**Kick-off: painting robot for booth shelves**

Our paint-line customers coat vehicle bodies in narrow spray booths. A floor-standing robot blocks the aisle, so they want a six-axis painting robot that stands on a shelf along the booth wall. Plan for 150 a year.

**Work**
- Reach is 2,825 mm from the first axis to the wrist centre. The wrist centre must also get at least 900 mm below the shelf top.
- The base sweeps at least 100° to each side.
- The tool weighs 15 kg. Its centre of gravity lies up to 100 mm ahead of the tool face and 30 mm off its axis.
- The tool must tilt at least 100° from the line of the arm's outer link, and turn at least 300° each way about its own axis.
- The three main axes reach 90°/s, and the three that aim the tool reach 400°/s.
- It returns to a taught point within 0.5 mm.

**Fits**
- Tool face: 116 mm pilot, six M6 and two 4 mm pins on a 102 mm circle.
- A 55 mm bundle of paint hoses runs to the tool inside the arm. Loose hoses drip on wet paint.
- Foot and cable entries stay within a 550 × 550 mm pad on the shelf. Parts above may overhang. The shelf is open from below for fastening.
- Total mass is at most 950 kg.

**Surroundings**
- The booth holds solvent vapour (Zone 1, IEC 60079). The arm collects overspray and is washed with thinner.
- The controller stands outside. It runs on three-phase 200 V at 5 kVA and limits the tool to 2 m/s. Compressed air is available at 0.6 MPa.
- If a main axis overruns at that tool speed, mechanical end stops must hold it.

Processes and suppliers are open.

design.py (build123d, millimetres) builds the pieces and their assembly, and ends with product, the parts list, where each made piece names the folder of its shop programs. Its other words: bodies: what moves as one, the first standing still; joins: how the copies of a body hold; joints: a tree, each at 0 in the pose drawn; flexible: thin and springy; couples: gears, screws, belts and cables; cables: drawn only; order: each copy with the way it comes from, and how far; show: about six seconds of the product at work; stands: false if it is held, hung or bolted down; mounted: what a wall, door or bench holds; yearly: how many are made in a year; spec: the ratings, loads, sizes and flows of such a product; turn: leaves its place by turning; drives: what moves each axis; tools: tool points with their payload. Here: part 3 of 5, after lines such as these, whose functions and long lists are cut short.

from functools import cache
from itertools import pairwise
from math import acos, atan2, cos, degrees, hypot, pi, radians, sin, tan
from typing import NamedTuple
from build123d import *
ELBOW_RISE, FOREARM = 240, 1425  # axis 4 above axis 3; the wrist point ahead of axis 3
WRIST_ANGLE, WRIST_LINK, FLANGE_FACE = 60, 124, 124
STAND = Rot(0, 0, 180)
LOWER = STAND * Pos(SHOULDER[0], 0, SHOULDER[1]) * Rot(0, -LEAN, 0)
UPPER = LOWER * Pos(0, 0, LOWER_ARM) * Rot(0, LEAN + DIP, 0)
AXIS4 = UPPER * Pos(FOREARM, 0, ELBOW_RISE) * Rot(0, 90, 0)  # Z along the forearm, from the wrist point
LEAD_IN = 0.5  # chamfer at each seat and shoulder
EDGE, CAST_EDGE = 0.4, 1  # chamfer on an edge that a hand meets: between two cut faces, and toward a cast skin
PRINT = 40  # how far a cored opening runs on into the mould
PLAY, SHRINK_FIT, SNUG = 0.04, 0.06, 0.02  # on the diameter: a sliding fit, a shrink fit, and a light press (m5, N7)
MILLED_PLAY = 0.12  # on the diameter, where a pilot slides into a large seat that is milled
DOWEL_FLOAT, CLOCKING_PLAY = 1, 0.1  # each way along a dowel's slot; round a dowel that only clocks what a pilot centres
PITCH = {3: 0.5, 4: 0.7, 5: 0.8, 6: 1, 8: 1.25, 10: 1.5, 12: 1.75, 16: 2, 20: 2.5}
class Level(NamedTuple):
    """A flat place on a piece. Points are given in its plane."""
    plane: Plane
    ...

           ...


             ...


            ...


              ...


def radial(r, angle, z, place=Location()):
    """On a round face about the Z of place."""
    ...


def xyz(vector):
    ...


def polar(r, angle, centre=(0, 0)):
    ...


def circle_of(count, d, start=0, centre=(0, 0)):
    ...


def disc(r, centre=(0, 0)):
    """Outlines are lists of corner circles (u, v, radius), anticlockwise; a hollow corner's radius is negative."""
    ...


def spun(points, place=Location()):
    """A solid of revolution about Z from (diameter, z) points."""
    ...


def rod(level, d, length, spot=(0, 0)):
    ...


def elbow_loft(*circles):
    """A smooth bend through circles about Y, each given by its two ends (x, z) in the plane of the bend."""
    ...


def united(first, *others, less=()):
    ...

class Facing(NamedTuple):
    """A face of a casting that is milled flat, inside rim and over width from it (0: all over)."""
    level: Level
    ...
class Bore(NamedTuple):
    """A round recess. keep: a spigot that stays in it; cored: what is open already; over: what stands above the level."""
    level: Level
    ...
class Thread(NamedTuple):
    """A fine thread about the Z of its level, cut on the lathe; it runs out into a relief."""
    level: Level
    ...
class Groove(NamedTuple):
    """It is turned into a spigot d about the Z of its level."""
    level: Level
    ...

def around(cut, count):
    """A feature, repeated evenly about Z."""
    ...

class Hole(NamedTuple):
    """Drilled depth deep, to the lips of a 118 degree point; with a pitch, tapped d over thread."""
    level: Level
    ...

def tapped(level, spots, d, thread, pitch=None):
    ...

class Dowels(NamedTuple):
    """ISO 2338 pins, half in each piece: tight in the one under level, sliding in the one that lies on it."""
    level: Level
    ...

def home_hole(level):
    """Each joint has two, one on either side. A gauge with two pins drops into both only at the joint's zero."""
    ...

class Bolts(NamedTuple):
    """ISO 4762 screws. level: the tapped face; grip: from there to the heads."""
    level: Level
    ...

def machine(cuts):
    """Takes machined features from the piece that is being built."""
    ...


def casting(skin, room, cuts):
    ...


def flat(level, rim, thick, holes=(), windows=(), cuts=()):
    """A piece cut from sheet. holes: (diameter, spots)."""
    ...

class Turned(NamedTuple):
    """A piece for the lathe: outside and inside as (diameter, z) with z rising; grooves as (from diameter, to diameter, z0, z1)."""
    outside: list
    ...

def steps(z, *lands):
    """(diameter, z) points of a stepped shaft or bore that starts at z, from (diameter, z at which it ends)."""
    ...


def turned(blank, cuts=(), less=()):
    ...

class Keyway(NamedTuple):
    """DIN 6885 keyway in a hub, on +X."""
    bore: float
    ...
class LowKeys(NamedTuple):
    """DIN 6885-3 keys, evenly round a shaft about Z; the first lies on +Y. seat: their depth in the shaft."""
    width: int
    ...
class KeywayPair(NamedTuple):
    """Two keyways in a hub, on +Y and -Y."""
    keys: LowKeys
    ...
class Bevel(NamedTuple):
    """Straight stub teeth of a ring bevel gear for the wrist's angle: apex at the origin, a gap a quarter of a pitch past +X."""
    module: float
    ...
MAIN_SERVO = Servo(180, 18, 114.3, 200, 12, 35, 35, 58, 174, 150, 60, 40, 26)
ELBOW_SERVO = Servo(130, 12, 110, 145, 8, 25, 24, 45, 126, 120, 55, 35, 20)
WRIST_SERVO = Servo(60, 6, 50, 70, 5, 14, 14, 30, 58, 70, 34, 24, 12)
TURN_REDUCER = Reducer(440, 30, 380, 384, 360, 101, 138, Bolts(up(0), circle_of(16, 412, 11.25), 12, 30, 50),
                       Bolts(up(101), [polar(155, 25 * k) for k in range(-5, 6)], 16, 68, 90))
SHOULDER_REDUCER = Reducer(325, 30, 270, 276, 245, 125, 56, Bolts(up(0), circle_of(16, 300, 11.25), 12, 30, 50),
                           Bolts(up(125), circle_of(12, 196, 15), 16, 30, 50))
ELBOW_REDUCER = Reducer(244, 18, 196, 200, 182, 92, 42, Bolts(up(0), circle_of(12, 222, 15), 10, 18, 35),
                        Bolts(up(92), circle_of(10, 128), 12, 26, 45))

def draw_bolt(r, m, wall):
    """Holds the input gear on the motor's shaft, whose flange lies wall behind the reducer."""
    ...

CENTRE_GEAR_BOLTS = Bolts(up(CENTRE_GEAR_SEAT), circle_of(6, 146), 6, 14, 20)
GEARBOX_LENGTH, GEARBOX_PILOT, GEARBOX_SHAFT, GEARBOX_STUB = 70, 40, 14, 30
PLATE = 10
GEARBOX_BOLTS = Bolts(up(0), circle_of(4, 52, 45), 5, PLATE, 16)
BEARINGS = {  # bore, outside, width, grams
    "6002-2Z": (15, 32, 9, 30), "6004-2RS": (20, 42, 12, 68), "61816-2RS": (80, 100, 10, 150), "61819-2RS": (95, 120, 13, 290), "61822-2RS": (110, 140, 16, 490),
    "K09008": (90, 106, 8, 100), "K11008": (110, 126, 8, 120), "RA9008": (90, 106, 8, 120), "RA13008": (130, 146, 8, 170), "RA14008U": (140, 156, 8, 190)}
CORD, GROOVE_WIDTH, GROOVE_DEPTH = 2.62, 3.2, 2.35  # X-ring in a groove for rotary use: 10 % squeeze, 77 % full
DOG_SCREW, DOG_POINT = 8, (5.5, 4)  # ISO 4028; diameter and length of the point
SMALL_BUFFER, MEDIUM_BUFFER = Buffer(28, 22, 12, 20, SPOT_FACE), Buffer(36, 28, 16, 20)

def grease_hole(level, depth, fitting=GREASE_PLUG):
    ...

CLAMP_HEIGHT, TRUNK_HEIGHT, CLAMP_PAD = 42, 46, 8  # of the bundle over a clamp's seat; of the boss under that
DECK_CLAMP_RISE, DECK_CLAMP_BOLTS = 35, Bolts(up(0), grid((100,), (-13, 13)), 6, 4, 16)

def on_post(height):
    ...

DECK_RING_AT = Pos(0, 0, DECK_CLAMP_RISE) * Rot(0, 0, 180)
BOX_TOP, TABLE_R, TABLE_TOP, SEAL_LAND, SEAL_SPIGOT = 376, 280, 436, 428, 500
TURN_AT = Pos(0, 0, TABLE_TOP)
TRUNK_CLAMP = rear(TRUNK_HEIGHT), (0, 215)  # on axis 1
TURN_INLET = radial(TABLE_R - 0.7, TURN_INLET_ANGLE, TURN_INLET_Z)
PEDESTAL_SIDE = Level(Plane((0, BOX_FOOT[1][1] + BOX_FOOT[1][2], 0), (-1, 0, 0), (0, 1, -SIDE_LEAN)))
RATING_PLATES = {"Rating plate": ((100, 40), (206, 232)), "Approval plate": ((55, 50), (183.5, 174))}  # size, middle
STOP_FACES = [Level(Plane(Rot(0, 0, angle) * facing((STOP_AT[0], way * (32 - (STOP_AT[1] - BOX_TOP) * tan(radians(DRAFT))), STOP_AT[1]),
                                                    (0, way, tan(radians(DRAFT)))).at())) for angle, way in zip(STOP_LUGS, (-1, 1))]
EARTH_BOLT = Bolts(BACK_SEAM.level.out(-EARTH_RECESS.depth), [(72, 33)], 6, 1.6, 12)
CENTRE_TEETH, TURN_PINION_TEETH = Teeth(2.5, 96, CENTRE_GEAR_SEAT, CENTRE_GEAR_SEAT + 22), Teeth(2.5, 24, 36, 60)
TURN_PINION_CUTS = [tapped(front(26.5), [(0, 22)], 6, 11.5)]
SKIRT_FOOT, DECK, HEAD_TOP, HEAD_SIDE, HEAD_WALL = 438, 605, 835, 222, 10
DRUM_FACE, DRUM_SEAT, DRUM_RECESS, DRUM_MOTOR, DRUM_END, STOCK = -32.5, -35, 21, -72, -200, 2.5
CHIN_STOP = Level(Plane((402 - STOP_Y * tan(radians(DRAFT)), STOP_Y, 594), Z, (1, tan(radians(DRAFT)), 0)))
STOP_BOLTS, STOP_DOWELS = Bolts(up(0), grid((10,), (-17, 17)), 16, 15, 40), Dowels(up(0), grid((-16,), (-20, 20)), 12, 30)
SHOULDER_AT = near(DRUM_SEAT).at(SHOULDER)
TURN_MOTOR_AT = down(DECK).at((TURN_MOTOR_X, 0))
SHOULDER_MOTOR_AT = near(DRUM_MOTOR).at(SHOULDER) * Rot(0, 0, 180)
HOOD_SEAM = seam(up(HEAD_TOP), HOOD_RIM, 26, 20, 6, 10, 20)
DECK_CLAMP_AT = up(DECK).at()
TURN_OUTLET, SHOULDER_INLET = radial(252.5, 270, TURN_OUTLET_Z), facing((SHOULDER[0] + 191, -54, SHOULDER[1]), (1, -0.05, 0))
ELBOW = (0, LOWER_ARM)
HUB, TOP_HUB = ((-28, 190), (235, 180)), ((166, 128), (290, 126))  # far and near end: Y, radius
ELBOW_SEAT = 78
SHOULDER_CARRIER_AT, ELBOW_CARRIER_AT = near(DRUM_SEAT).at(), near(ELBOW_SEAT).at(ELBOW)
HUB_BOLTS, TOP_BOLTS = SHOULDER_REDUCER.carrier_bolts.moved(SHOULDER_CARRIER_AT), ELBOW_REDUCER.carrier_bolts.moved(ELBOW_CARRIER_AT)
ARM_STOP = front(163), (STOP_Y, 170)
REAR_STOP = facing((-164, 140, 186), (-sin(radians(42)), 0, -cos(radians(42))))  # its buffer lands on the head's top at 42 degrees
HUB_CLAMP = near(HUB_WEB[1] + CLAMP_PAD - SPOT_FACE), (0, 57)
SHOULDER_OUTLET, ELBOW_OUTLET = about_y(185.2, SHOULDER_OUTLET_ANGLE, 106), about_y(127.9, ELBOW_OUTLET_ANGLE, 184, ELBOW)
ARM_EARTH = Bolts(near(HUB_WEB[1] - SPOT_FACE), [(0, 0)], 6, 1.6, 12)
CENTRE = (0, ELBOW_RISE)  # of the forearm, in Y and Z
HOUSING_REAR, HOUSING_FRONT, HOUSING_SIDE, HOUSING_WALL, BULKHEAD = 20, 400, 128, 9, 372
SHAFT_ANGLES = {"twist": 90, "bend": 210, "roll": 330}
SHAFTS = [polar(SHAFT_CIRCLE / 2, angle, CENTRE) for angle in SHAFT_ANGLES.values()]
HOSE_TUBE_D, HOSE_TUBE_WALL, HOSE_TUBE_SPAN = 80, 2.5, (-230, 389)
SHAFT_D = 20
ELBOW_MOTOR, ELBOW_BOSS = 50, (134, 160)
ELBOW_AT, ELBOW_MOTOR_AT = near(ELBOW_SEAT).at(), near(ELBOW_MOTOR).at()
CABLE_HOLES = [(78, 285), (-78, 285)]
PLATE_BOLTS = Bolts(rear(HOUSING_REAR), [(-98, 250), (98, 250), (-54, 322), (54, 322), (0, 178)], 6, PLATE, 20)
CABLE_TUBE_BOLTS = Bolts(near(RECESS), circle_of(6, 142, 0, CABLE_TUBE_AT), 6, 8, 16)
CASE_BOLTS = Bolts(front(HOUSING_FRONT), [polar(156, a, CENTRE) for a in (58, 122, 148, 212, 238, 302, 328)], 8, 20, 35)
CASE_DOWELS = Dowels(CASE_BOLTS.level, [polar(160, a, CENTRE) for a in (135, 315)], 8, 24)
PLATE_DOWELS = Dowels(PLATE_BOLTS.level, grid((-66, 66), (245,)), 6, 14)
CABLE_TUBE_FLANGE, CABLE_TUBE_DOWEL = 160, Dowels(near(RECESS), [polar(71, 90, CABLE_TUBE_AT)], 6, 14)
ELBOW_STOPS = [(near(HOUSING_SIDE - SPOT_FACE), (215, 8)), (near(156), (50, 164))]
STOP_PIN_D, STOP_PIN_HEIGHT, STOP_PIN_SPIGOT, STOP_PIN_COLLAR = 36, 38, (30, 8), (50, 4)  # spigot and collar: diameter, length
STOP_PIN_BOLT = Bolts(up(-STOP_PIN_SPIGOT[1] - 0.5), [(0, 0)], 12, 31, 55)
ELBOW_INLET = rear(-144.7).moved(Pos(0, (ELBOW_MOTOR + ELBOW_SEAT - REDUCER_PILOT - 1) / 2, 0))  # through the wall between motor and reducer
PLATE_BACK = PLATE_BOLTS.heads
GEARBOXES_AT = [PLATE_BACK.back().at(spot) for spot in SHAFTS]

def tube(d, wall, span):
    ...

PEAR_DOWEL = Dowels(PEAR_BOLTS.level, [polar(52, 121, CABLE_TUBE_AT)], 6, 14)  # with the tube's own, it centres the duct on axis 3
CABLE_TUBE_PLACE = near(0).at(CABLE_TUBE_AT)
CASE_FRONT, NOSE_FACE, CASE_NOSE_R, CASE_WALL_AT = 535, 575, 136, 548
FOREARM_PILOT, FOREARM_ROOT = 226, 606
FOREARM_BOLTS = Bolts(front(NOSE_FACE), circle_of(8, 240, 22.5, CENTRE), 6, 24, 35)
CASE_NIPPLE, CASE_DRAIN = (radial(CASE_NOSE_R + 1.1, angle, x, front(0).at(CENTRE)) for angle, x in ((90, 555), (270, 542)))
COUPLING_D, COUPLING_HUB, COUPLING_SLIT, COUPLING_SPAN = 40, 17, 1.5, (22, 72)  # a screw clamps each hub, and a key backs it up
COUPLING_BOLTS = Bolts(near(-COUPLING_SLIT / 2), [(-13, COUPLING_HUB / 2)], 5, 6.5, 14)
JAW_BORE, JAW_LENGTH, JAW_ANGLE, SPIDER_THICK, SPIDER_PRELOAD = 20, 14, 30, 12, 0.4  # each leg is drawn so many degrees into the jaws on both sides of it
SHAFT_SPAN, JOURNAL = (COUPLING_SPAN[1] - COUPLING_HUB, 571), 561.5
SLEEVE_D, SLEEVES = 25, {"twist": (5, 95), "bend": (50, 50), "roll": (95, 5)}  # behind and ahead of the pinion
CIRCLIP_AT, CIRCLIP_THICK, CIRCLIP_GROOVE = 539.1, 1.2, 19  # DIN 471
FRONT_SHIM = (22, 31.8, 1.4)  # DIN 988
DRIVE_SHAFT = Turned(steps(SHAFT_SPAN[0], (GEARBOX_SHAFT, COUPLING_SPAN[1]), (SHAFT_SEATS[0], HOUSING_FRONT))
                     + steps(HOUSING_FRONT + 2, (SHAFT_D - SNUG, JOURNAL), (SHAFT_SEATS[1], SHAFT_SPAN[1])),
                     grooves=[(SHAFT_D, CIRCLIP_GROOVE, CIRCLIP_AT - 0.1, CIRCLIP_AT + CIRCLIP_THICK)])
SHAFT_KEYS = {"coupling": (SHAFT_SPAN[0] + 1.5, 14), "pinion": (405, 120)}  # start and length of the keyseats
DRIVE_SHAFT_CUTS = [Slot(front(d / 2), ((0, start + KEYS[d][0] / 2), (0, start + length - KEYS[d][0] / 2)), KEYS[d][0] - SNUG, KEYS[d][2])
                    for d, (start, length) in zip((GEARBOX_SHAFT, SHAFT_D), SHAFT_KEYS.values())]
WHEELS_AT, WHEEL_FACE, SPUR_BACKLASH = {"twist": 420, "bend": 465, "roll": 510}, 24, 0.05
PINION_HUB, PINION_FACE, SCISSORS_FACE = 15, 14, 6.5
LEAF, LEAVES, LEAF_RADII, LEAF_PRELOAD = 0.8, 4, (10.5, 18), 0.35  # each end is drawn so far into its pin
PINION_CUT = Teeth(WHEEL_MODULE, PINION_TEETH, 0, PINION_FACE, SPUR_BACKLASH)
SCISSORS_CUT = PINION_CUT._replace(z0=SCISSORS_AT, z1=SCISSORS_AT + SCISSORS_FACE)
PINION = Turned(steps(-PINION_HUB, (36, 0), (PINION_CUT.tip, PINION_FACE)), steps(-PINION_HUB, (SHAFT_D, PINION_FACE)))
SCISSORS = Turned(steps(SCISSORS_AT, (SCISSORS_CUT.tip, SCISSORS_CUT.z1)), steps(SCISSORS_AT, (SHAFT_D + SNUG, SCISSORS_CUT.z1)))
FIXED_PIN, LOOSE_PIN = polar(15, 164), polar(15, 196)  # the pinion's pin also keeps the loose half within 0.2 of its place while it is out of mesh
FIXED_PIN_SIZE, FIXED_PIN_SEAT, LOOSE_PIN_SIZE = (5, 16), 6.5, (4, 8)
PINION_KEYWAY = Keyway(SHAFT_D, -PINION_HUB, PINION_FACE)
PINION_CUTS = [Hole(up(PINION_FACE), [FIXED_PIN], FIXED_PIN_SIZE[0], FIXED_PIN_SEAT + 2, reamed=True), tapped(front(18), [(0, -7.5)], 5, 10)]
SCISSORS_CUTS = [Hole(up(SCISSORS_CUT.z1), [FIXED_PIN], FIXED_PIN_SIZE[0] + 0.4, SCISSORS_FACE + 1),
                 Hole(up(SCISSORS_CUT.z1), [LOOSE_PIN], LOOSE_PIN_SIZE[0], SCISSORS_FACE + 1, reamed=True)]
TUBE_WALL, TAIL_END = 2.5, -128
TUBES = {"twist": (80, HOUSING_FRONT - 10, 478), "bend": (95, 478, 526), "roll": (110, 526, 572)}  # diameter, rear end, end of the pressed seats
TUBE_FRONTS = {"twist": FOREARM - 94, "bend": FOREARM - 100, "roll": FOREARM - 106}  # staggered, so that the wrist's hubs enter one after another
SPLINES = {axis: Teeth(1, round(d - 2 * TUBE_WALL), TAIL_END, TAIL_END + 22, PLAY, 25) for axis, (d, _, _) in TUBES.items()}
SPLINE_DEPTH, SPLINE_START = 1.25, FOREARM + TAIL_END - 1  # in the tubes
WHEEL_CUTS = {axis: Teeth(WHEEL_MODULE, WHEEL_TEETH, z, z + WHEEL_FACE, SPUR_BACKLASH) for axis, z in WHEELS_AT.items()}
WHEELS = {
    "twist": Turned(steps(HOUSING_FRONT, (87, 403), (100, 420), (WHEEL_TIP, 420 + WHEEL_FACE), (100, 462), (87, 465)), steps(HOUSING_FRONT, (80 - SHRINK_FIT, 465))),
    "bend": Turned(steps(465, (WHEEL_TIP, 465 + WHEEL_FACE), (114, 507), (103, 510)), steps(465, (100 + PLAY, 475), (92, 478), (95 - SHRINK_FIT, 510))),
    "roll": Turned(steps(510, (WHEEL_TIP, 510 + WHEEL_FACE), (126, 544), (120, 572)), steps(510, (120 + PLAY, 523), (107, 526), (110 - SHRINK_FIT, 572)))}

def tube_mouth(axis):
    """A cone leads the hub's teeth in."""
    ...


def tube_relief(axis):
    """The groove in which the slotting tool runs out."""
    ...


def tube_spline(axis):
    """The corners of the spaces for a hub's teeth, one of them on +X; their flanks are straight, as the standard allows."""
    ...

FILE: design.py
def drive_tube(axis):
    """Its seats are m5; ahead of them it is f6, so that the bearings slide along it."""
    (d, rear_end, seats_end), front_end = TUBES[axis], TUBE_FRONTS[axis]
    bore, relief, z0, z1 = tube_relief(axis)
    with BuildPart() as piece:
        add(spun([*steps(rear_end, (d + SNUG, seats_end), (d - PLAY, front_end)), *(steps(rear_end, (bore, z0), (relief, z1)) + [(bore, z1), *tube_mouth(axis)])[::-1]]))
        with BuildSketch(Plane.XY.offset(SPLINE_START)):
            Polygon(*map(tuple, tube_spline(axis)), align=None)
        extrude(amount=front_end - SPLINE_START, mode=Mode.SUBTRACT)
    return piece.part


def leaf_outline():
    """A ring with a gap on -X, in which the two pins stand."""
    (inner, outer), r = LEAF_RADII, 0.5
    ends = (FIXED_PIN[1] + FIXED_PIN_SIZE[0] / 2 - LEAF_PRELOAD + r, LOOSE_PIN[1] - LOOSE_PIN_SIZE[0] / 2 + LEAF_PRELOAD - r)
    (a, b), (c, d) = ([(-(reach ** 2 - y ** 2) ** 0.5, y, r) for reach in (outer - r + 0.05, inner + r + 0.05)] for y in ends)
    return [(0, 0, outer), a, b, (0, 0, -inner), d, c]


@cache
def make_drive_shaft():
    return turned(DRIVE_SHAFT, DRIVE_SHAFT_CUTS)


def sectors(count, start, angle, d, z0, z1):
    """Of a ring round the spider's core, evenly about Z."""
    ring = [(JAW_BORE / 2, 0, z0), (d / 2, 0, z0), (d / 2, 0, z1), (JAW_BORE / 2, 0, z1)]
    return [Solid.revolve(Face(Wire.make_polygon(ring)), angle, Axis.Z).moved(Rot(0, 0, start - angle / 2 + 360 * k / count)) for k in range(count)]


@cache
def make_coupling_hub():
    slit = Solid.make_box(COUPLING_D, COUPLING_SLIT, COUPLING_HUB, Plane((-COUPLING_D, -COUPLING_SLIT / 2, 0)))
    hub = turned(Turned(steps(0, (COUPLING_D, COUPLING_HUB)), steps(0, (GEARBOX_SHAFT, COUPLING_HUB))),
                 [Keyway(GEARBOX_SHAFT, 0, COUPLING_HUB), COUPLING_BOLTS.seats(14), COUPLING_BOLTS.clear(), COUPLING_BOLTS.tapped(14)], [slit])
    return united(hub, *sectors(3, JAW_ANGLE, JAW_ANGLE, COUPLING_D - 2 * LEAD_IN, COUPLING_HUB, COUPLING_HUB + JAW_LENGTH))


@cache
def make_coupling_spider():
    span = (-SPIDER_THICK / 2, SPIDER_THICK / 2)
    return united(tube(JAW_BORE + 0.2, 5, span), *sectors(6, 0, JAW_ANGLE + 2 * SPIDER_PRELOAD, COUPLING_D - 2, *span))


def sleeve(length):
    return Turned(steps(0, (SLEEVE_D, length)), steps(0, (SHAFT_D + SNUG, length)))


@cache
def make_sleeve_5():
    return turned(sleeve(5))


@cache
def make_sleeve_50():
    return turned(sleeve(50))


@cache
def make_sleeve_95():
    return turned(sleeve(95))


@cache
def make_circlip():
    r = CIRCLIP_GROOVE / 2
    with BuildPart() as clip:
        with BuildSketch():
            with Locations((-0.5, 0)):
                Circle(r + 2.1)
            with Locations((r + 1.6, -3), (r + 1.6, 3)):
                Circle(2)
                Circle(1, mode=Mode.SUBTRACT)
            Circle(r, mode=Mode.SUBTRACT)
            Rectangle(2 * r, 2.4, align=(Align.MIN, Align.CENTER), mode=Mode.SUBTRACT)
        extrude(amount=CIRCLIP_THICK)
    return clip.part


@cache
def make_front_shim():
    bore, d, thick = FRONT_SHIM
    return tube(d, (d - bore) / 2, (0, thick))


@cache
def make_scissors_spring():
    return flat(up(0), leaf_outline(), LEAF)


@cache
def make_pinion():
    return turned(PINION, [PINION_CUT, PINION_KEYWAY, *PINION_CUTS])


@cache
def make_scissors_half():
    return turned(SCISSORS, [SCISSORS_CUT, *SCISSORS_CUTS])


@cache
def make_roll_wheel():
    return turned(WHEELS["roll"], [WHEEL_CUTS["roll"]])


@cache
def make_bend_wheel():
    return turned(WHEELS["bend"], [WHEEL_CUTS["bend"]])


@cache
def make_twist_wheel():
    return turned(WHEELS["twist"], [WHEEL_CUTS["twist"]])


@cache
def make_roll_tube():
    return drive_tube("roll")


@cache
def make_bend_tube():
    return drive_tube("bend")


@cache
def make_twist_tube():
    return drive_tube("twist")


# ---------------------------------------------------------------- forearm and wrist: Z runs along each axis, on axis 4 from the wrist point, on the others from where they cross the one before
FOREARM_D, FOREARM_BORE, ROOT_D, WRIST_D = 140, 124, 256, 196
ROOT_FACE, ROOT_FRONT, WRIST_FACE = NOSE_FACE - FOREARM, FOREARM_ROOT - FOREARM, -90
ROOT_BOLTS = FOREARM_BOLTS.moved(AXIS4.inverse() * UPPER)
WRIST_SPOTS = circle_of(12, 176, 180)
WRIST_BOLTS = Bolts(down(WRIST_FACE), WRIST_SPOTS[1:], 5, 8, 16)
WRIST_DOWEL = Dowels(WRIST_BOLTS.level, WRIST_SPOTS[:1], 5, 10)
ROLL_BEARING_AT, ROLL_FACE = -86, -55
SHIM = 0.5  # each shim is picked by measure from a set in steps of 0.02
NIP = 0.2  # a ring that clamps a bearing stands so far off its own seat
FOREARM_CUTS = [ROOT_BOLTS.clear(), WRIST_BOLTS.clear(), WRIST_DOWEL.sliding(CLOCKING_PLAY)._replace(depth=10)]
FOREARM_ROOT_END = Turned(steps(ROOT_FACE - 3, (FOREARM_PILOT - MILLED_PLAY, ROOT_FACE), (ROOT_D, ROOT_FACE + ROOT_BOLTS.grip), (FOREARM_PILOT, ROOT_FRONT)),
                          steps(ROOT_FACE - 3, (140, ROOT_FACE + 13), (131, ROOT_FACE + 16)))
FOREARM_WRIST_END = Turned(steps(-106, (165, WRIST_FACE - WRIST_BOLTS.grip), (WRIST_D, WRIST_FACE), (156 - PLAY, ROLL_BEARING_AT - SHIM)), steps(-97, (150, ROLL_BEARING_AT - SHIM)))
FOREARM_EDGES = [*FOREARM_ROOT_END.outside[2:4], FOREARM_ROOT_END.outside[-1], *FOREARM_WRIST_END.outside[2:4]]  # the flanges' rims and the root's neck are broken


def forearm_body(root, end):
    """The flared tube between two ends, each given as (diameter, z) points from its bore round to its neck."""
    with BuildPart() as body:
        with BuildSketch(Plane.XZ):
            with BuildLine():
                rear_end = Polyline(*[(d / 2, z) for d, z in root], (88, ROOT_FRONT + 6))
                front_end = Polyline(*[(d / 2, z) for d, z in end])
                flares = [TangentArc((FOREARM_D / 2, z), line @ 1, tangent=(0, way)) for z, line, way in ((ROOT_FRONT + 75, rear_end, -1), (-150, front_end, 1))]
                Line(flares[0] @ 0, flares[1] @ 0)
                Line(rear_end @ 0, front_end @ 0)
            make_face()
        revolve(axis=Axis.Z)
    return body.part


@cache
def make_forearm():
    root, end = FOREARM_ROOT_END, FOREARM_WRIST_END
    with BuildPart() as forearm:
        add(forearm_body([(FOREARM_BORE, root.inside[-1][1]), *root.inside[::-1], *root.outside], [(FOREARM_BORE, end.inside[0][1]), *end.inside, *end.outside[::-1]]))
        chamfer([edge for edge in forearm.edges().filter_by(GeomType.CIRCLE) if (round(2 * edge.radius, 2), round(edge.arc_center.Z, 2)) in FOREARM_EDGES], EDGE)
        machine(FOREARM_CUTS)
    return forearm.part


def rod_groove(shaft, z):
    return (shaft + 0.4, shaft + 2 * GROOVE_DEPTH, z - GROOVE_WIDTH / 2, z + GROOVE_WIDTH / 2)


# X-rings close the wrist's grease room: three outside and two between the hubs, all on hardened and ground tracks, and one in each inner gear toward the hose bore.
ROLL_SEAL, BEND_SEAL, FLANGE_SEAL, BORE_SEAL = (170, -61), (135, 89), (95, 92), (69.6, 31)  # shaft, middle of the ring
TWIST_HUB_SEAL, BEND_HUB_SEAL, HUB_TRACKS_AT = (80, -78), (95, -81), -88  # named after the hub that they run on
WRIST_MOUNT = Turned(steps(WRIST_FACE, (WRIST_D, ROLL_FACE - 1)), steps(WRIST_FACE, (156, -78), (151, -67), (ROLL_SEAL[0] + 0.4, ROLL_FACE - 1)), [rod_groove(*ROLL_SEAL)])
MOUNT_PLUGS = [radial(WRIST_D / 2, angle, -72) for angle in (195, 15)]  # grease in and out for the roll bearing, whose own seal faces the forearm
WRIST_MOUNT_CUTS = [WRIST_BOLTS.tapped(), WRIST_DOWEL.tight(), home_hole(radial(WRIST_D / 2, 270, -68)), *(grease_hole(level, 23) for level in MOUNT_PLUGS)]
ROLL_BOLTS = Bolts(down(ROLL_FACE), circle_of(8, 156, 22.5), 4, 6.5, 16)
CLAMP_BOLTS, CLAMP_THICK = Bolts(down(ROLL_BEARING_AT + NIP), circle_of(12, 124, 15), 4, 5 + NIP, 10), 5
SHIMS = {"Mount shim": (150.6, 155.8), "Outer shim": (102.4, 113.6), "Inner shim": (80.2, 88)}  # the first nips the roll bearing by 0.02; the others set the gears


def tail(axis, land):
    """A hub's splined end, and the cone from there to its first land."""
    tip = SPLINES[axis].tip
    return [(tip - 3, TAIL_END), (tip, TAIL_END + 2.5), (tip, HUB_TRACKS_AT - 4), (land, HUB_TRACKS_AT)]


def tail_neck(axis):
    """The hob runs out in it."""
    teeth = SPLINES[axis]
    return (teeth.tip, teeth.root - 0.1, teeth.z1, HUB_TRACKS_AT - 5)


def half_pitch(teeth):
    return Rot(0, 0, 180 / teeth.count)


FLIP = Rot(180, 0, 0)

# Each bevel gear slides on to two keys and is shimmed to 0.04 of backlash. The teeth push it on to its shim; two set screws in a groove keep it there,
# and let it off for a new seal, bearing or shim. The inner shims get a film of liquid gasket.
BEVEL_BACK, BEVEL_SEAT, BEVEL_HUB, OUTER_END, INNER_END = 44, 114, 80, 58, 61.5
GEAR_KEYS, GEAR_KEYS_AT = LowKeys(5, 3, 12, 1.9, 2), BEVEL_BACK + 1.5

OUTER_TEETH, INNER_TEETH = Bevel(4, 32, 11), Bevel(4, 24, 10)
GEAR_SCREW, GEAR_SCREW_ANGLES, GEAR_GROOVE_WIDTH = (4, 5), (-45, 45), 4.4
OUTER_GROOVE, INNER_GROOVE = (BEVEL_SEAT - 1, 54), (BEVEL_HUB - 1, 57.5)  # floor, middle


def gear_groove(groove, way=1):
    floor, z = groove
    return (floor + 1 - PLAY, floor, way * z - GEAR_GROOVE_WIDTH / 2, way * z + GEAR_GROOVE_WIDTH / 2)


def gear_screw_holes(groove, d, place=Location()):
    """Through a hub that is d across."""
    floor, z = groove
    return [tapped(radial(d / 2, angle, z, place), [(0, 0)], GEAR_SCREW[0], (d - floor) / 2 + 1) for angle in GEAR_SCREW_ANGLES]


ROLL_HUB = Turned(tail("roll", SPLINES["roll"].tip)[:2] + [(SPLINES["roll"].tip, ROLL_BEARING_AT + NIP)]
                  + steps(ROLL_BEARING_AT + NIP, (140 + SNUG, -78), (146, -66), (ROLL_SEAL[0], ROLL_FACE), (134 - PLAY, -50)),
                  steps(TAIL_END, (97, -95)) + steps(-93, (BEND_HUB_SEAL[0] + 0.4, -76), (120, -72), (126 - SNUG, -50)), [tail_neck("roll"), rod_groove(*BEND_HUB_SEAL)])
ROLL_HUB_CUTS = [ROLL_BOLTS.seats(4.5), ROLL_BOLTS.clear(), CLAMP_BOLTS.tapped()]
ROLL_CLAMP = Turned(steps(ROLL_BEARING_AT - CLAMP_THICK, (145, ROLL_BEARING_AT)), steps(ROLL_BEARING_AT - CLAMP_THICK, (112, ROLL_BEARING_AT)))
BEND_HUB = Turned(tail("bend", BEND_HUB_SEAL[0]) + steps(HUB_TRACKS_AT, (BEND_HUB_SEAL[0], -74), (110 + SNUG, -64), (BEVEL_SEAT - PLAY, -BEVEL_BACK))[1:],
                  steps(TAIL_END, (82, -92)) + steps(-90, (TWIST_HUB_SEAL[0] + 0.4, -69), (101, -55), (106 - SNUG, -BEVEL_BACK)),
                  [tail_neck("bend"), rod_groove(*TWIST_HUB_SEAL), gear_groove(OUTER_GROOVE, -1)])
BEND_HUB_CUTS = GEAR_KEYS.seats(BEVEL_SEAT - PLAY, GEAR_KEYS_AT, FLIP)
SOCKET_END = 64  # of the bores for the inner gears
TWIST_KEYWAYS = KeywayPair(GEAR_KEYS, BEVEL_HUB, 2 - SOCKET_END, -BEVEL_BACK)
TWIST_HUB = Turned(tail("twist", TWIST_HUB_SEAL[0]) + steps(HUB_TRACKS_AT, (TWIST_HUB_SEAL[0], -68), (90 + SNUG, -47), (95, -BEVEL_BACK))[1:],
                   steps(TAIL_END, (66, -SOCKET_END), (BEVEL_HUB, -BEVEL_BACK)), [tail_neck("twist"), TWIST_KEYWAYS.relief(0.5 - SOCKET_END, 3.5 - SOCKET_END)])
TWIST_HUB_CUTS = gear_screw_holes(INNER_GROOVE, 90 + SNUG, FLIP)
WRIST_BORE, GUARD_WALL, GUARD_LEG, GUARD_TRACK = 70, 2, 35, 11
GUARD_NOSE = [(BORE_SEAL[0] - 0.5, -GUARD_LEG), (BORE_SEAL[0], 1.5 - GUARD_LEG), (BORE_SEAL[0], GUARD_TRACK - GUARD_LEG)]
# The seals' drag would roll a guard over. A socket is welded to its side, and the point of a screw in the housing stands in that; the screw is run in until it
# touches, and backed off by half a turn
GUARD_SOCKET, GUARD_SOCKET_AT = (10, 2, (0, 5)), far(-WRIST_BORE / 2).at((0, -10))  # diameter, wall, span
GUARD_SCREW_TIP, GUARD_SCREWS = 1.6, {"roll": 50, "bend": 35}  # off the guard's wall; length


def bevel_blank(teeth, back, bore, outside, inside, *grooves):
    front_of_bore, small_tip, large_tip, heel = teeth.blank(back)
    return Turned([small_tip, large_tip, heel, (heel[0], outside[0]), *outside[1:]], [small_tip, front_of_bore, (bore, front_of_bore[1]), *inside], grooves)


GEAR_BACK = BEVEL_BACK - SHIM
OUTER_KEYWAYS = KeywayPair(GEAR_KEYS, BEVEL_SEAT, GEAR_BACK + 1, OUTER_END)
OUTER_BEVEL = bevel_blank(OUTER_TEETH, 5, 102, [OUTER_END], steps(GEAR_BACK, (102, GEAR_BACK), (BEVEL_SEAT, OUTER_END))[1:], OUTER_KEYWAYS.relief(BEVEL_BACK, BEVEL_BACK + 2))
INNER_BEVEL = bevel_blank(INNER_TEETH, 7, WRIST_BORE, [GEAR_BACK, *steps(GEAR_BACK, (BEVEL_HUB - PLAY, INNER_END))], [(WRIST_BORE, INNER_END)], rod_groove(*BORE_SEAL),
                          gear_groove(INNER_GROOVE))
OUTER_BEVEL_CUTS = gear_screw_holes(OUTER_GROOVE, OUTER_BEVEL.outside[-1][0])
INNER_BEVEL_CUTS = GEAR_KEYS.seats(BEVEL_HUB - PLAY, GEAR_KEYS_AT)
LINK_TUBE = Turned(steps(BEVEL_BACK, (90 + SNUG, 52), (95, 72), (90 + SNUG, WRIST_LINK - BEVEL_BACK)), steps(BEVEL_BACK, (BEVEL_HUB, WRIST_LINK - BEVEL_BACK)))
LINK_KEYWAYS, LINK_GEARS = KeywayPair(GEAR_KEYS, BEVEL_HUB, BEVEL_BACK, WRIST_LINK - BEVEL_BACK), (Location(), Pos(0, 0, WRIST_LINK) * FLIP)
LINK_TUBE_CUTS = [hole for place in LINK_GEARS for hole in gear_screw_holes(INNER_GROOVE, 95, place)]
NUT_HEIGHT = 6.5


def ring_nut(d):
    """Its face, on z = 0, presses a bearing's inner ring: the blank, its thread, and the holes for a hook spanner."""
    return (Turned(steps(-NUT_HEIGHT, (d + 9, -1), (d + 5, 0)), steps(-NUT_HEIGHT, (d, 0))), Thread(up(0), d, NUT_HEIGHT, False, 0),
            around(Hole(front(d / 2 + 4.5), [(0, -3.7)], 3, 2), 4))


BEND_FACE, BEND_SEAM_D, BEND_BEARING_AT, BEND_SHOULDER, NECK_D = 83, 184, 65, 96, 130
BEND_BEARING_END = BEND_BEARING_AT + BEARINGS["RA13008"][2]
IN_AXIS5 = Rot(0, WRIST_ANGLE, 0)
BEND_LEVEL = Level(Plane(IN_AXIS5 * Pos(0, 0, BEND_FACE)))
# The bend ring screws into the roll body, so that it clamps the bearing's split outer ring evenly all round.
BEND_THREAD, RING_THREAD = Thread(BEND_LEVEL, 150, 6, False), Thread(down(76), 150, 5, True)
BEND_RING = Turned(steps(BEND_BEARING_END, (146 - PLAY, 76), (RING_THREAD.d, BEND_FACE + NIP), (BEND_SEAM_D, BEND_SHOULDER - 1)),
                   steps(BEND_BEARING_END, (141, 77), (BEND_SEAL[0] + 0.4, BEND_SHOULDER - 1)), [rod_groove(*BEND_SEAL)])
BEND_RING_CUTS = around(Hole(front(BEND_SEAM_D / 2), [(0, 89)], 6, 6), 4)  # for a hook spanner
NECK_SLEEVE = Turned([(BEND_SEAL[0] - 1, BEND_BEARING_END), (BEND_SEAL[0], BEND_BEARING_END + 2), (BEND_SEAL[0], BEND_SHOULDER)], steps(BEND_BEARING_END, (NECK_D + PLAY, BEND_SHOULDER)))
ROLL_PLUGS = [radial(91.5, angle, -4, Pos(20, 0, 0)) for angle in (90, 270)]  # grease in and out


def guard_screw_hole(guard, height, wall):
    """guard: its place in the housing; height: of the housing's outside above the guard's wall."""
    return tapped(up(height).moved(guard * GUARD_SOCKET_AT), [(0, 0)], DOG_SCREW, wall + 2 * PITCH[DOG_SCREW])


ROLL_BODY_FACES = [Facing(down(ROLL_FACE), disc(96), 36), Facing(BEND_LEVEL, disc(BEND_SEAM_D / 2), 32)]
ROLL_BODY_CUTS = [
    *ROLL_BODY_FACES, *(face.edge() for face in ROLL_BODY_FACES), Bore(down(ROLL_FACE), 134, 29, cored=126, fit=True),
    Bore(BEND_LEVEL, BEND_THREAD.d, 8, cored=126, fit=True), BEND_THREAD,
    Bore(BEND_LEVEL.out(-8), 146, BEND_FACE - 8 - BEND_BEARING_AT, cored=126, fit=True),
    Bore(BEND_LEVEL.out(BEND_BEARING_AT - BEND_FACE), 141, 8, cored=126), Bore(BEND_LEVEL.out(BEND_BEARING_AT - 8 - BEND_FACE), 134, 31, cored=126),
    ROLL_BOLTS.tapped(), *(grease_hole(level, 32) for level in ROLL_PLUGS), home_hole(radial(95.5, 270, -46)), home_hole(radial(91.5, 270, 75, IN_AXIS5)),
    guard_screw_hole(Location(), 56.5, 29)]


def across_bend(along, r, angle):
    """The two ends (x, z) of a circle of radius r, so far along an axis that leans by angle."""
    middle = polar(along, 90 - angle)
    return polar(r, -angle, middle), polar(-r, -angle, middle)


@cache
def roll_body_skin():
    return elbow_loft(across_bend(ROLL_FACE, 96, 0), ((97, -51), (-84, -8)), ((101, -47), (-60, 38)), ((108, -43), (-22, 82)),
                      across_bend(BEND_FACE, BEND_SEAM_D / 2, WRIST_ANGLE))


@cache
def roll_body_room():
    return united(rod(down(0), 126, PRINT - ROLL_FACE), rod(up(0), 126, BEND_FACE + PRINT).moved(IN_AXIS5), Solid.make_sphere(64))


@cache
def make_roll_body():
    return casting(roll_body_skin(), roll_body_room(), ROLL_BODY_CUTS)


NOSE_END, FLANGE_BEARING_AT, FLANGE_RING_D, NECK_END_D = 82, 72, 138, 118
NECK_AT = IN_AXIS5 * Pos(0, 0, -WRIST_LINK)  # axis 5, as the bend body on axis 6 sees it
NECK_END_LEVEL, NECK_STEP = (down(z).moved(NECK_AT) for z in (BEVEL_BACK, BEND_BEARING_AT - NUT_HEIGHT))
NECK_THREAD = Thread(NECK_STEP, NECK_D, 5, True)
NECK_GROOVE = Groove(down(0).moved(NECK_AT), *gear_groove(OUTER_GROOVE))
BEND_GUARD_AT = IN_AXIS5 * Rot(0, 0, 180)
FLANGE_RING_BOLTS = Bolts(up(NOSE_END), circle_of(12, 125, 15), 4, 12, 20)  # tightened to 3 N m
BEND_PLUGS = [radial(73, angle, 9, Pos(-10, 0, 0)) for angle in (90, 270)]  # grease in and out
BEND_BODY_NOSE = Facing(up(NOSE_END), disc(FLANGE_RING_D / 2), 26)
BEND_BODY_CUTS = [
    BEND_BODY_NOSE, BEND_BODY_NOSE.edge(), Bore(up(NOSE_END), 106, NOSE_END - FLANGE_BEARING_AT, cored=92, fit=True),
    Bore(up(FLANGE_BEARING_AT), 101, 56, cored=92), Facing(NECK_END_LEVEL, disc(NECK_END_D / 2), 20),
    Bore(NECK_END_LEVEL, 170, BEND_BEARING_AT - NUT_HEIGHT - BEVEL_BACK, keep=BEVEL_SEAT - PLAY, fit=True),
    Bore(NECK_STEP, 170, BEND_SHOULDER - BEND_BEARING_AT + NUT_HEIGHT, keep=NECK_D, fit=True), NECK_THREAD,
    Bore(NECK_END_LEVEL, 106 - SNUG, WRIST_LINK - 2 * BEVEL_BACK, cored=92, fit=True), Bore(NECK_END_LEVEL.out(2 * BEVEL_BACK - WRIST_LINK), 101, 46, cored=92),
    FLANGE_RING_BOLTS.tapped(), *GEAR_KEYS.seats(BEVEL_SEAT - PLAY, GEAR_KEYS_AT, NECK_AT), *(grease_hole(level, 28) for level in BEND_PLUGS),
    home_hole(radial(71.5, 270, 104, NECK_AT)), NECK_GROOVE, guard_screw_hole(BEND_GUARD_AT, 37.2, 22)]


@cache
def bend_body_skin():
    dome = elbow_loft(across_bend(BEND_SHOULDER - WRIST_LINK, 70, WRIST_ANGLE), ((44, -40), (-63, 58)), ((68, 18), (-66.5, 70)), across_bend(NOSE_END, FLANGE_RING_D / 2, 0))
    return united(dome, spun([(0, BEVEL_BACK), (NECK_END_D, BEVEL_BACK), (NECK_D + 5, 58), (NECK_D + 6, BEND_SHOULDER), (0, BEND_SHOULDER)], NECK_AT))


@cache
def bend_body_room():
    return united(rod(up(0), 92, NOSE_END + PRINT), rod(NECK_END_LEVEL.out(BEVEL_BACK - WRIST_LINK), 92, WRIST_LINK - BEVEL_BACK + PRINT), Solid.make_sphere(48))


@cache
def make_bend_body():
    return casting(bend_body_skin(), bend_body_room(), BEND_BODY_CUTS)


FLANGE_RING = Turned(steps(80, (106 - PLAY, NOSE_END + NIP), (FLANGE_RING_D, 102)), steps(80, (101, 84), (FLANGE_SEAL[0] + 0.4, 102)), [rod_groove(*FLANGE_SEAL)])
FLANGE_RING_CUTS = [FLANGE_RING_BOLTS.seats(8), FLANGE_RING_BOLTS.clear(), home_hole(radial(FLANGE_RING_D / 2, 180, 95))]
# Tool face: 116 pilot, six M6 on a 102 circle, two 4 mm dowel holes, 70 bore.
TOOL_PILOT, TOOL_CIRCLE = 116, 102
FLANGE_THREAD, FLANGE_KEYWAYS = Thread(down(64), 90, 6, True), KeywayPair(GEAR_KEYS, BEVEL_HUB, BEVEL_BACK, SOCKET_END - 2)
TOOL_FLANGE = Turned(steps(BEVEL_BACK, (88, 64), (FLANGE_THREAD.d, 70)) + steps(FLANGE_BEARING_AT, (90 + SNUG, 80), (FLANGE_SEAL[0], 105), (TOOL_PILOT - 0.02, FLANGE_FACE)),
                     steps(BEVEL_BACK, (BEVEL_HUB, SOCKET_END), (WRIST_BORE, FLANGE_FACE)), [FLANGE_KEYWAYS.relief(SOCKET_END - 3.5, SOCKET_END - 0.5)])
TOOL_FLANGE_CUTS = [tapped(up(FLANGE_FACE), circle_of(6, TOOL_CIRCLE, 30), 6, 12), Hole(up(FLANGE_FACE), circle_of(2, TOOL_CIRCLE), 4, 10, reamed=True),
                    home_hole(radial(TOOL_PILOT / 2, 180, 110)), *gear_screw_holes(INNER_GROOVE, 88)]


@cache
def make_wrist_mount():
    return turned(WRIST_MOUNT, WRIST_MOUNT_CUTS)


@cache
def make_roll_hub():
    return turned(ROLL_HUB, [SPLINES["roll"], *ROLL_HUB_CUTS])


@cache
def make_roll_clamp():
    return turned(ROLL_CLAMP, [CLAMP_BOLTS.clear()])


@cache
def make_bend_hub():
    return turned(BEND_HUB, [SPLINES["bend"], *BEND_HUB_CUTS])


@cache
def make_twist_hub():
    return turned(TWIST_HUB, [SPLINES["twist"], TWIST_KEYWAYS, *TWIST_HUB_CUTS])


@cache
def make_outer_bevel():
    return turned(OUTER_BEVEL, [OUTER_TEETH, OUTER_KEYWAYS, *OUTER_BEVEL_CUTS])


@cache
def make_inner_bevel():
    return turned(INNER_BEVEL, [INNER_TEETH, *INNER_BEVEL_CUTS])


@cache
def make_link_tube():
    return turned(LINK_TUBE, [LINK_KEYWAYS, *LINK_TUBE_CUTS])


def shim(name):
    bore, d = SHIMS[name]
    return flat(up(0), disc(d / 2), SHIM, [(bore, [(0, 0)])])


@cache
def make_mount_shim():
    return shim("Mount shim")


@cache
def make_outer_shim():
    return shim("Outer shim")


@cache
def make_inner_shim():
    return shim("Inner shim")


@cache
def make_bore_guard():
    """Two are laser-welded into an elbow that parts the hoses from the teeth. Its ground legs lie in the X-rings of two bevel gears."""
    bore = WRIST_BORE - 2 * GUARD_WALL
    with BuildPart() as guard:
        add(spun([(bore, -GUARD_LEG), *GUARD_NOSE, *steps(GUARD_NOSE[-1][1], (WRIST_BORE, GUARD_LEG)), (bore, GUARD_LEG)]))
        split(bisect_by=Plane(Rot(0, WRIST_ANGLE / 2, 0)), keep=Keep.BOTTOM)
    return guard.part


@cache
def make_guard_socket():
    return tube(*GUARD_SOCKET)


@cache
def make_bend_ring():
    return turned(BEND_RING, [RING_THREAD, *BEND_RING_CUTS])


@cache
def make_neck_sleeve():
    return turned(NECK_SLEEVE)


@cache
def make_neck_nut():
    blank, _, holes = ring_nut(NECK_THREAD.d)
    return turned(blank, holes)


@cache
def make_flange_ring():
    return turned(FLANGE_RING, FLANGE_RING_CUTS)


@cache
def make_tool_flange():
    return turned(TOOL_FLANGE, [FLANGE_THREAD, FLANGE_KEYWAYS, *TOOL_FLANGE_CUTS])


@cache
def make_flange_nut():
    blank, _, holes = ring_nut(FLANGE_THREAD.d)
    return turned(blank, holes)


# ---------------------------------------------------------------- where each copy goes, in the order of assembly
PLACES, BODIES, JOINS = {}, {"base": []}, []


def z_of(place):
    return xyz(Plane(place).z_dir)


def copy(name, body, place):
    PLACES.setdefault(name, []).append(place)
    BODIES.setdefault(body, []).append(f"{name}-{len(PLACES[name])}")
    return BODIES[body][-1]


def put(copies, place=None, travel=0):
    """One step: the copies come in along the Z of place, from its negative side if travel is negative."""
    way = {"from": z_of(place if travel > 0 else place * FLIP), "travel": abs(travel)} if travel else {}
    return {"put": copies, **way}


def one(name, body, place, travel=0, way=None, on=None, how="press"):
    """A single copy, joined to the copy on."""
    label = copy(name, body, place)
    if on:
        JOINS.append([label, on, how])
    return put([label], way or place, travel)


def last(name):
    return f"{name}-{len(PLACES[name])}"


def bench(name, place, travel, *bench_steps):
    return [{"group": name, "steps": list(bench_steps)}, put([f"@{name}"], place, travel)]


def screws(body, frame, bolts, kind="Screw", travel=0):
    places = [frame * bolts.heads.at(spot) for spot in bolts.spots]
    return put([copy(f"{kind} M{bolts.size}x{bolts.length}", body, place) for place in places], places[0], travel or bolts.length + 10)


def studs(name, body, frame, level, spots=((0, 0),)):
    return put([copy(name, body, frame * level.at(spot)) for spot in spots], frame * level.at(), 30)


def cover(name, gasket_name, body, frame, joint, travel=40):
    way = frame * joint.level.at()
    return [one(gasket_name, body, frame, travel, way), one(name, body, frame, travel, way), screws(body, frame, joint.bolts, "Cover screw")]


def bearing(size, place, travel, inner, outer):
    """inner, outer: the body of each ring. Its seats are named later, by seat()."""
    return put([copy(f"Bearing {size} {ring} ring", body, place) for ring, body in (("inner", inner), ("outer", outer))], place, travel)


def seat(size, ring, name, back=0, how="press"):
    label = f"Bearing {size} {ring} ring"
    JOINS.append([f"{label}-{len(PLACES[label]) - back}", last(name), how])


def motor(kind, body, rotor, place, travel=0):
    parts = [copy(f"{kind} motor {part}", body, place) for part in ("stator", "brake", "encoder")]
    return put([*parts, copy(f"{kind} motor rotor", rotor, place)], place, travel)


def earth(body, frame, bolts):
    return [studs("Earth washer", body, frame, bolts.level, bolts.spots), screws(body, frame, bolts, "Earth screw")]


def dowels(body, frame, pins, on):
    return [one(f"Dowel {pins.d}x{pins.length}", body, frame * pins.level.out(-pins.length / 2).at(spot), pins.length, on=last(on)) for spot in pins.spots]


def buffer(name, b, body, frame, level, spot=(0, 0)):
    return [screws(body, frame, b.bolts(level, spot)), one(name, body, frame * level.at(spot), 30, on=last(f"Screw M{b.screw}x{b.length}"))]


def clamp(kind, body, place, ring):
    """ring: where that stands on it."""
    return put([copy(f"{kind} clamp", body, place), copy(f"{kind} liner", body, place * ring)], place, 30)


def harness_clamp(body, frame, level, spot, angle=0):
    return clamp("Harness", body, frame * level.at(spot) * Rot(0, 0, angle), on_post(CLAMP_HEIGHT))


def axis_1():
    table, gear, drive = STAND * TURN_AT, STAND * TURN_AT * half_pitch(CENTRE_TEETH), STAND * TURN_MOTOR_AT
    return [
        one("Pedestal", "base", STAND), *earth("base", STAND, EARTH_BOLT), one("Guard tube", "base", STAND, 60, on="Pedestal-1", how="glue"),
        clamp("Trunk", "base", STAND * TRUNK_CLAMP[0].at(TRUNK_CLAMP[1]) * Rot(0, 0, 90), on_post(TRUNK_HEIGHT)),
        *(one(name, "base", STAND * PEDESTAL_SIDE.at(spot), 10, on="Pedestal-1", how="glue") for name, (_, spot) in RATING_PLATES.items()),
        one("Face seal", "base", STAND * Pos(0, 0, SEAL_LAND), 200, on="Pedestal-1"),
        put([copy("Turn reducer case", "base", table), copy("Turn reducer carrier", "head", table), copy("Turn reducer sleeve", "centre gear", gear)], table, 200),
        screws("base", table, TURN_REDUCER.case_bolts), one("Centre gear", "centre gear", gear, 80), screws("centre gear", gear, CENTRE_GEAR_BOLTS),
        *bench("head", STAND, 200, one("Turning head", "head", STAND), *dowels("head", STAND * CHIN_STOP.at(), STOP_DOWELS, "Turning head")),
        screws("head", table, TURN_REDUCER.carrier_bolts),
        one("Deck seal", "head", STAND * Pos(0, 0, DECK - 1) * FLIP, -40, on="Turning head-1"),
        studs("Grease nipple", "base", STAND, TURN_INLET), studs("Outlet plug", "head", STAND, TURN_OUTLET.out(-2)),
        clamp("Deck", "head", STAND * DECK_CLAMP_AT, DECK_RING_AT), screws("head", STAND * DECK_CLAMP_AT, DECK_CLAMP_BOLTS),
        *bench("turn drive", drive, -320, motor("Main", "head", "turn rotor", drive), one("Turn pinion", "turn rotor", drive, 70),
               one("Set screw M6x6", "turn rotor", drive * TURN_PINION_CUTS[0].level.at(TURN_PINION_CUTS[0].spots[0]), 20)),
        screws("head", drive, MAIN_SERVO.bolts()), *cover("Hood", "Hood gasket", "head", STAND, HOOD_SEAM, 260),
        *(step for face in STOP_FACES for step in buffer("Small buffer", SMALL_BUFFER, "base", STAND, face))]


# The input gears of axes 2 and 3 are bolted to their motors first, and come and go with them; here they go in with their reducers
def axis_2():
    case, drive = STAND * SHOULDER_AT, STAND * SHOULDER_MOTOR_AT
    return [
        put([copy("Shoulder reducer case", "head", case), copy("Shoulder reducer carrier", "lower arm", LOWER * SHOULDER_CARRIER_AT),
             copy("Shoulder reducer input gear", "shoulder rotor", drive * Pos(0, 0, DRUM_SEAT - DRUM_MOTOR))], case, 300),
        screws("head", case, SHOULDER_REDUCER.case_bolts), motor("Main", "head", "shoulder rotor", drive, -220), screws("head", drive, MAIN_SERVO.bolts()),
        screws("shoulder rotor", case, draw_bolt(SHOULDER_REDUCER, MAIN_SERVO, DRUM_SEAT - DRUM_MOTOR)),
        studs("Grease nipple", "head", STAND, SHOULDER_INLET),
        one("Stop block", "head", STAND * CHIN_STOP.at(), 30), screws("head", STAND * CHIN_STOP.at(), STOP_BOLTS),
        *bench("lower arm", case, 280, one("Lower arm", "lower arm", LOWER), *buffer("Medium buffer", MEDIUM_BUFFER, "lower arm", LOWER, *ARM_STOP),
               *buffer("Medium buffer", MEDIUM_BUFFER, "lower arm", LOWER, REAR_STOP),
               *(studs("Outlet plug", "lower arm", LOWER, level.out(-1)) for level in (SHOULDER_OUTLET, ELBOW_OUTLET))),
        screws("lower arm", LOWER, HUB_BOLTS), *earth("lower arm", LOWER, ARM_EARTH), harness_clamp("lower arm", LOWER, *HUB_CLAMP, 90),
        one("Shoulder seal", "lower arm", LOWER * far(HUB[1][0]).at(), -30, on="Lower arm-1")]


def elbow_stop(place):
    return [one("Stop pin", "upper arm", place, 20), screws("upper arm", place, STOP_PIN_BOLT),
            one("Elbow buffer", "upper arm", place * Pos(0, 0, STOP_PIN_COLLAR[1]), 40, on=last("Stop pin"))]


def axis_3():
    case, drive = UPPER * ELBOW_AT, UPPER * ELBOW_MOTOR_AT
    return [
        *bench("elbow", case, -120, one("Elbow housing", "upper arm", UPPER),
               put([copy("Elbow reducer case", "upper arm", case), copy("Elbow reducer carrier", "lower arm", LOWER * ELBOW_CARRIER_AT),
                    copy("Elbow reducer input gear", "elbow rotor", drive * Pos(0, 0, ELBOW_SEAT - ELBOW_MOTOR))], case, 120),
               screws("upper arm", case, ELBOW_REDUCER.case_bolts), motor("Elbow", "upper arm", "elbow rotor", drive, -240),
               screws("upper arm", drive, ELBOW_SERVO.bolts()), screws("elbow rotor", case, draw_bolt(ELBOW_REDUCER, ELBOW_SERVO, ELBOW_SEAT - ELBOW_MOTOR)),
               *(step for level, spot in ELBOW_STOPS for step in elbow_stop(UPPER * level.at(spot))),
               studs("Grease nipple", "upper arm", UPPER, ELBOW_INLET),
               *dowels("upper arm", UPPER, CABLE_TUBE_DOWEL, "Elbow housing"), one("Cable tube", "upper arm", UPPER * CABLE_TUBE_PLACE, 40),
               screws("upper arm", UPPER, CABLE_TUBE_BOLTS, "Cover screw"), *dowels("upper arm", UPPER, PEAR_DOWEL, "Cable tube")),
        screws("lower arm", LOWER, TOP_BOLTS), one("Elbow seal", "lower arm", LOWER * far(TOP_HUB[1][0]).at(ELBOW), -30, on="Lower arm-1")]


TUBE_FRAME = AXIS4 * Pos(0, 0, -FOREARM)
SHAFT_FRAMES = {axis: UPPER * front(0).at(spot) * Rot(0, 0, angle) for (axis, angle), spot in zip(SHAFT_ANGLES.items(), SHAFTS)}
TUBE_BODIES = {"twist": "twist tube", "bend": "bend tube", "roll": "roll"}
GEARBOX_FRAMES = {axis: UPPER * place * Rot(0, 0, 90 * (axis != "twist")) for axis, place in zip(SHAFT_ANGLES, GEARBOXES_AT)}


COUPLING_HUBS = (Pos(0, 0, COUPLING_SPAN[0]), Pos(0, 0, COUPLING_SPAN[1]) * FLIP)  # on the gearbox and on the shaft


def coupling_hub(body, place, on):
    return [one("Coupling hub", body, place, 30, on=last(on), how="clamp"), screws(body, place, COUPLING_BOLTS)]


def wrist_shafts():
    """They go through the housing's empty bores; seals and bearings follow from the front."""
    done = [one("Shaft guard", "upper arm", frame, -230, on="Elbow housing-1", how="glue") for axis, frame in SHAFT_FRAMES.items() if axis != "twist"]
    done.append(one("Hose tube", "upper arm", UPPER * front(0).at(CENTRE), -380, on="Elbow housing-1", how="glue"))
    for axis, frame in SHAFT_FRAMES.items():
        shaft = f"{axis} shaft"
        done += bench(shaft, frame, -560, one("Drive shaft", shaft, frame),
                      one("Key 5x5x14", shaft, frame * Pos(0, 0, SHAFT_KEYS["coupling"][0]), 10, frame * Rot(0, 90, 0), last("Drive shaft")),
                      *coupling_hub(shaft, frame * COUPLING_HUBS[1], "Drive shaft"))
    return done


def wrist_motors():
    """The plate is fitted out on the bench, and plugs on to the shafts of the finished arm."""
    plate = [one("Motor plate", "upper arm", UPPER), *(one("Grommet", "upper arm", UPPER * PLATE_BACK.at(spot), 20, on="Motor plate-1") for spot in CABLE_HOLES)]
    for count, (axis, case) in enumerate(GEARBOX_FRAMES.items(), 1):
        frame, shaft, drive = SHAFT_FRAMES[axis], f"{axis} shaft", case * Pos(0, 0, -GEARBOX_LENGTH)
        plate += [*bench(f"{axis} drive", case, -50,
                         put([copy("Wrist gearbox case", "upper arm", case), copy("Wrist gearbox input", f"{axis} rotor", case),
                              copy("Wrist gearbox output", shaft, frame * Pos(0, 0, HOUSING_REAR - PLATE))]),
                         motor("Wrist", "upper arm", f"{axis} rotor", drive, -60), screws("upper arm", drive, WRIST_SERVO.bolts())),
                  screws("upper arm", case, GEARBOX_BOLTS), *coupling_hub(shaft, frame * COUPLING_HUBS[0], "Wrist gearbox output"),
                  one("Coupling spider", shaft, frame * Pos(0, 0, sum(COUPLING_SPAN) / 2), 20, on=last("Coupling hub"))]
        JOINS.append([last("Coupling spider"), f"Coupling hub-{count}", "press"])
        JOINS.append([last("Wrist gearbox input"), last("Wrist motor rotor"), "press"])  # the gearbox's own clamping hub
    return [*dowels("upper arm", UPPER, PLATE_DOWELS, "Elbow housing"), *bench("wrist motors", TUBE_FRAME, -300, *plate), screws("upper arm", UPPER, PLATE_BOLTS, travel=260)]

def wrist_drive(axis, size, outer):
    """One tube, on which its wheel and the bearing that carries the next are pressed at the bench; then its scissors pinion between two sleeves."""
    body, shaft, tube_name = TUBE_BODIES[axis], f"{axis} shaft", f"{axis.capitalize()} tube"
    pinion = SHAFT_FRAMES[axis] * Pos(0, 0, WHEELS_AT[axis])
    wheel = UPPER * front(0).at(CENTRE) * Rot(0, 0, SHAFT_ANGLES[axis]) * half_pitch(WHEEL_CUTS[axis])
    tube_steps = [one(tube_name, body, TUBE_FRAME), one(f"{axis.capitalize()} wheel", body, wheel, -120, on=last(tube_name))]
    if axis == "twist":  # the outer ring of its rear bearing, whose load stands still, slides into the housing's H7 seat
        tube_steps.append(bearing(size, TUBE_FRAME * Pos(0, 0, TUBES[axis][1]), -40, body, "upper arm"))
        seat(size, "inner", tube_name)
    if outer:
        tube_steps.append(bearing(size, TUBE_FRAME * Pos(0, 0, WHEELS[axis].outside[-1][1]), 900, body, outer))
        seat(size, "inner", tube_name)
    loose_half = [one("Scissors half", shaft, pinion), one("Dowel 4x8", shaft, pinion * up(PINION_FACE + 0.1).at(LOOSE_PIN), -10, on=last("Scissors half"))]
    scissors = [one("Pinion", shaft, pinion), one("Dowel 5x16", shaft, pinion * up(PINION_FACE - FIXED_PIN_SEAT).at(FIXED_PIN), 10, on=last("Pinion")),
                *(one("Scissors spring", shaft, pinion * Pos(0, 0, PINION_FACE + k * LEAF), 15) for k in range(LEAVES)), *bench(f"{axis} loose half", pinion, 15, *loose_half)]
    behind, ahead = SLEEVES[axis]
    return [*bench(f"{axis} tube", TUBE_FRAME, 960, *tube_steps), one(f"Sleeve {behind}", shaft, pinion * Pos(0, 0, -PINION_HUB - behind), 180),
            one("Key 6x6x28", shaft, pinion * Pos(0, 0, -PINION_HUB), 10, pinion * Rot(0, 90, 0)), *bench(f"{axis} pinion", pinion, 180, *scissors),
            one("Set screw M5x5", shaft, pinion * PINION_CUTS[1].level.out(-0.5).at(PINION_CUTS[1].spots[0]), 20),
            one(f"Sleeve {ahead}", shaft, pinion * Pos(0, 0, SCISSORS_CUT.z1), 140), one("Circlip", shaft, SHAFT_FRAMES[axis] * Pos(0, 0, CIRCLIP_AT), 40)]


def upper_arm():
    done = [one("Bulkhead seal", "upper arm", TUBE_FRAME * Pos(0, 0, HOSE_TUBE_SPAN[1]) * FLIP, -30, on="Elbow housing-1")]
    for count, (axis, frame) in enumerate(SHAFT_FRAMES.items(), 1):
        done += [one("Shaft seal", "upper arm", frame * Pos(0, 0, HOUSING_FRONT - 13) * FLIP, -200, on="Elbow housing-1"),
                 bearing("6004-2RS", frame * Pos(0, 0, HOUSING_FRONT - 12), 200, f"{axis} shaft", "upper arm")]
        seat("6004-2RS", "outer", "Elbow housing")
        JOINS.append([last("Bearing 6004-2RS inner ring"), f"Drive shaft-{count}", "press"])
    done += wrist_drive("twist", "61816-2RS", "bend tube")
    done += wrist_drive("bend", "61819-2RS", "roll")
    seat("61816-2RS", "outer", "Bend wheel", how="glue")
    done += wrist_drive("roll", "61822-2RS", None)
    seat("61819-2RS", "outer", "Roll wheel", how="glue")
    done += [*dowels("upper arm", UPPER, CASE_DOWELS, "Elbow housing"), one("Gear case", "upper arm", UPPER, 960, TUBE_FRAME), screws("upper arm", UPPER, CASE_BOLTS, "Cover screw"),
             studs("Grease nipple", "upper arm", UPPER, CASE_NIPPLE), one("Nipple cap", "upper arm", UPPER * CASE_NIPPLE.at(), 15, on=last("Grease nipple")),
             studs("Grease plug", "upper arm", UPPER, CASE_DRAIN.out(-1))]
    for count, (axis, frame) in enumerate(SHAFT_FRAMES.items(), 1):
        done += [bearing("6002-2Z", frame * Pos(0, 0, JOURNAL), 40, f"{axis} shaft", "upper arm"),
                 one("Front shim", "upper arm", frame * Pos(0, 0, JOURNAL + BEARINGS["6002-2Z"][2]), 20)]
        seat("6002-2Z", "outer", "Gear case")
        JOINS.append([last("Bearing 6002-2Z inner ring"), f"Drive shaft-{count}", "press"])
    forearm = [one("Forearm", "upper arm", AXIS4), bearing("61822-2RS", TUBE_FRAME * Pos(0, 0, NOSE_FACE - 3), -40, "roll", "upper arm")]
    done += [*bench("forearm", AXIS4, 800, *forearm), screws("upper arm", UPPER, FOREARM_BOLTS, "Cover screw")]
    seat("61822-2RS", "inner", "Roll tube", how="glue"), seat("61822-2RS", "outer", "Forearm")
    return done


def low_keys(keys, shaft, start, body, frame, on):
    name = f"Key {keys.width}x{keys.height}x{keys.length}"
    return [one(name, body, frame * place, 10, frame * place * Rot(0, 90, 0), last(on)) for place in keys.places(shaft, start)]


def x_ring(body, frame, seal, ring, kind="X-ring"):
    return one(f"{kind} {round(seal[0])}", body, frame * Pos(0, 0, seal[1]), 35, on=last(ring))  # it lies squeezed in its groove: a press


def gear_screws(body, place, groove):
    (size, length), (floor, z) = GEAR_SCREW, groove
    return [one(f"Set screw M{size}x{length}", body, radial(floor / 2 + length, angle, z, place).at(), 10) for angle in GEAR_SCREW_ANGLES]


def inner_gear(body, place):
    gear = [one("Inner bevel gear", body, place), x_ring(body, place, BORE_SEAL, "Inner bevel gear"),
            one("Inner shim", body, place * Pos(0, 0, GEAR_BACK), 30), *low_keys(GEAR_KEYS, BEVEL_HUB - PLAY, GEAR_KEYS_AT, body, place, "Inner bevel gear")]
    return [*bench(last("Inner bevel gear").lower(), place, -40, *gear), *gear_screws(body, place, INNER_GROOVE)]
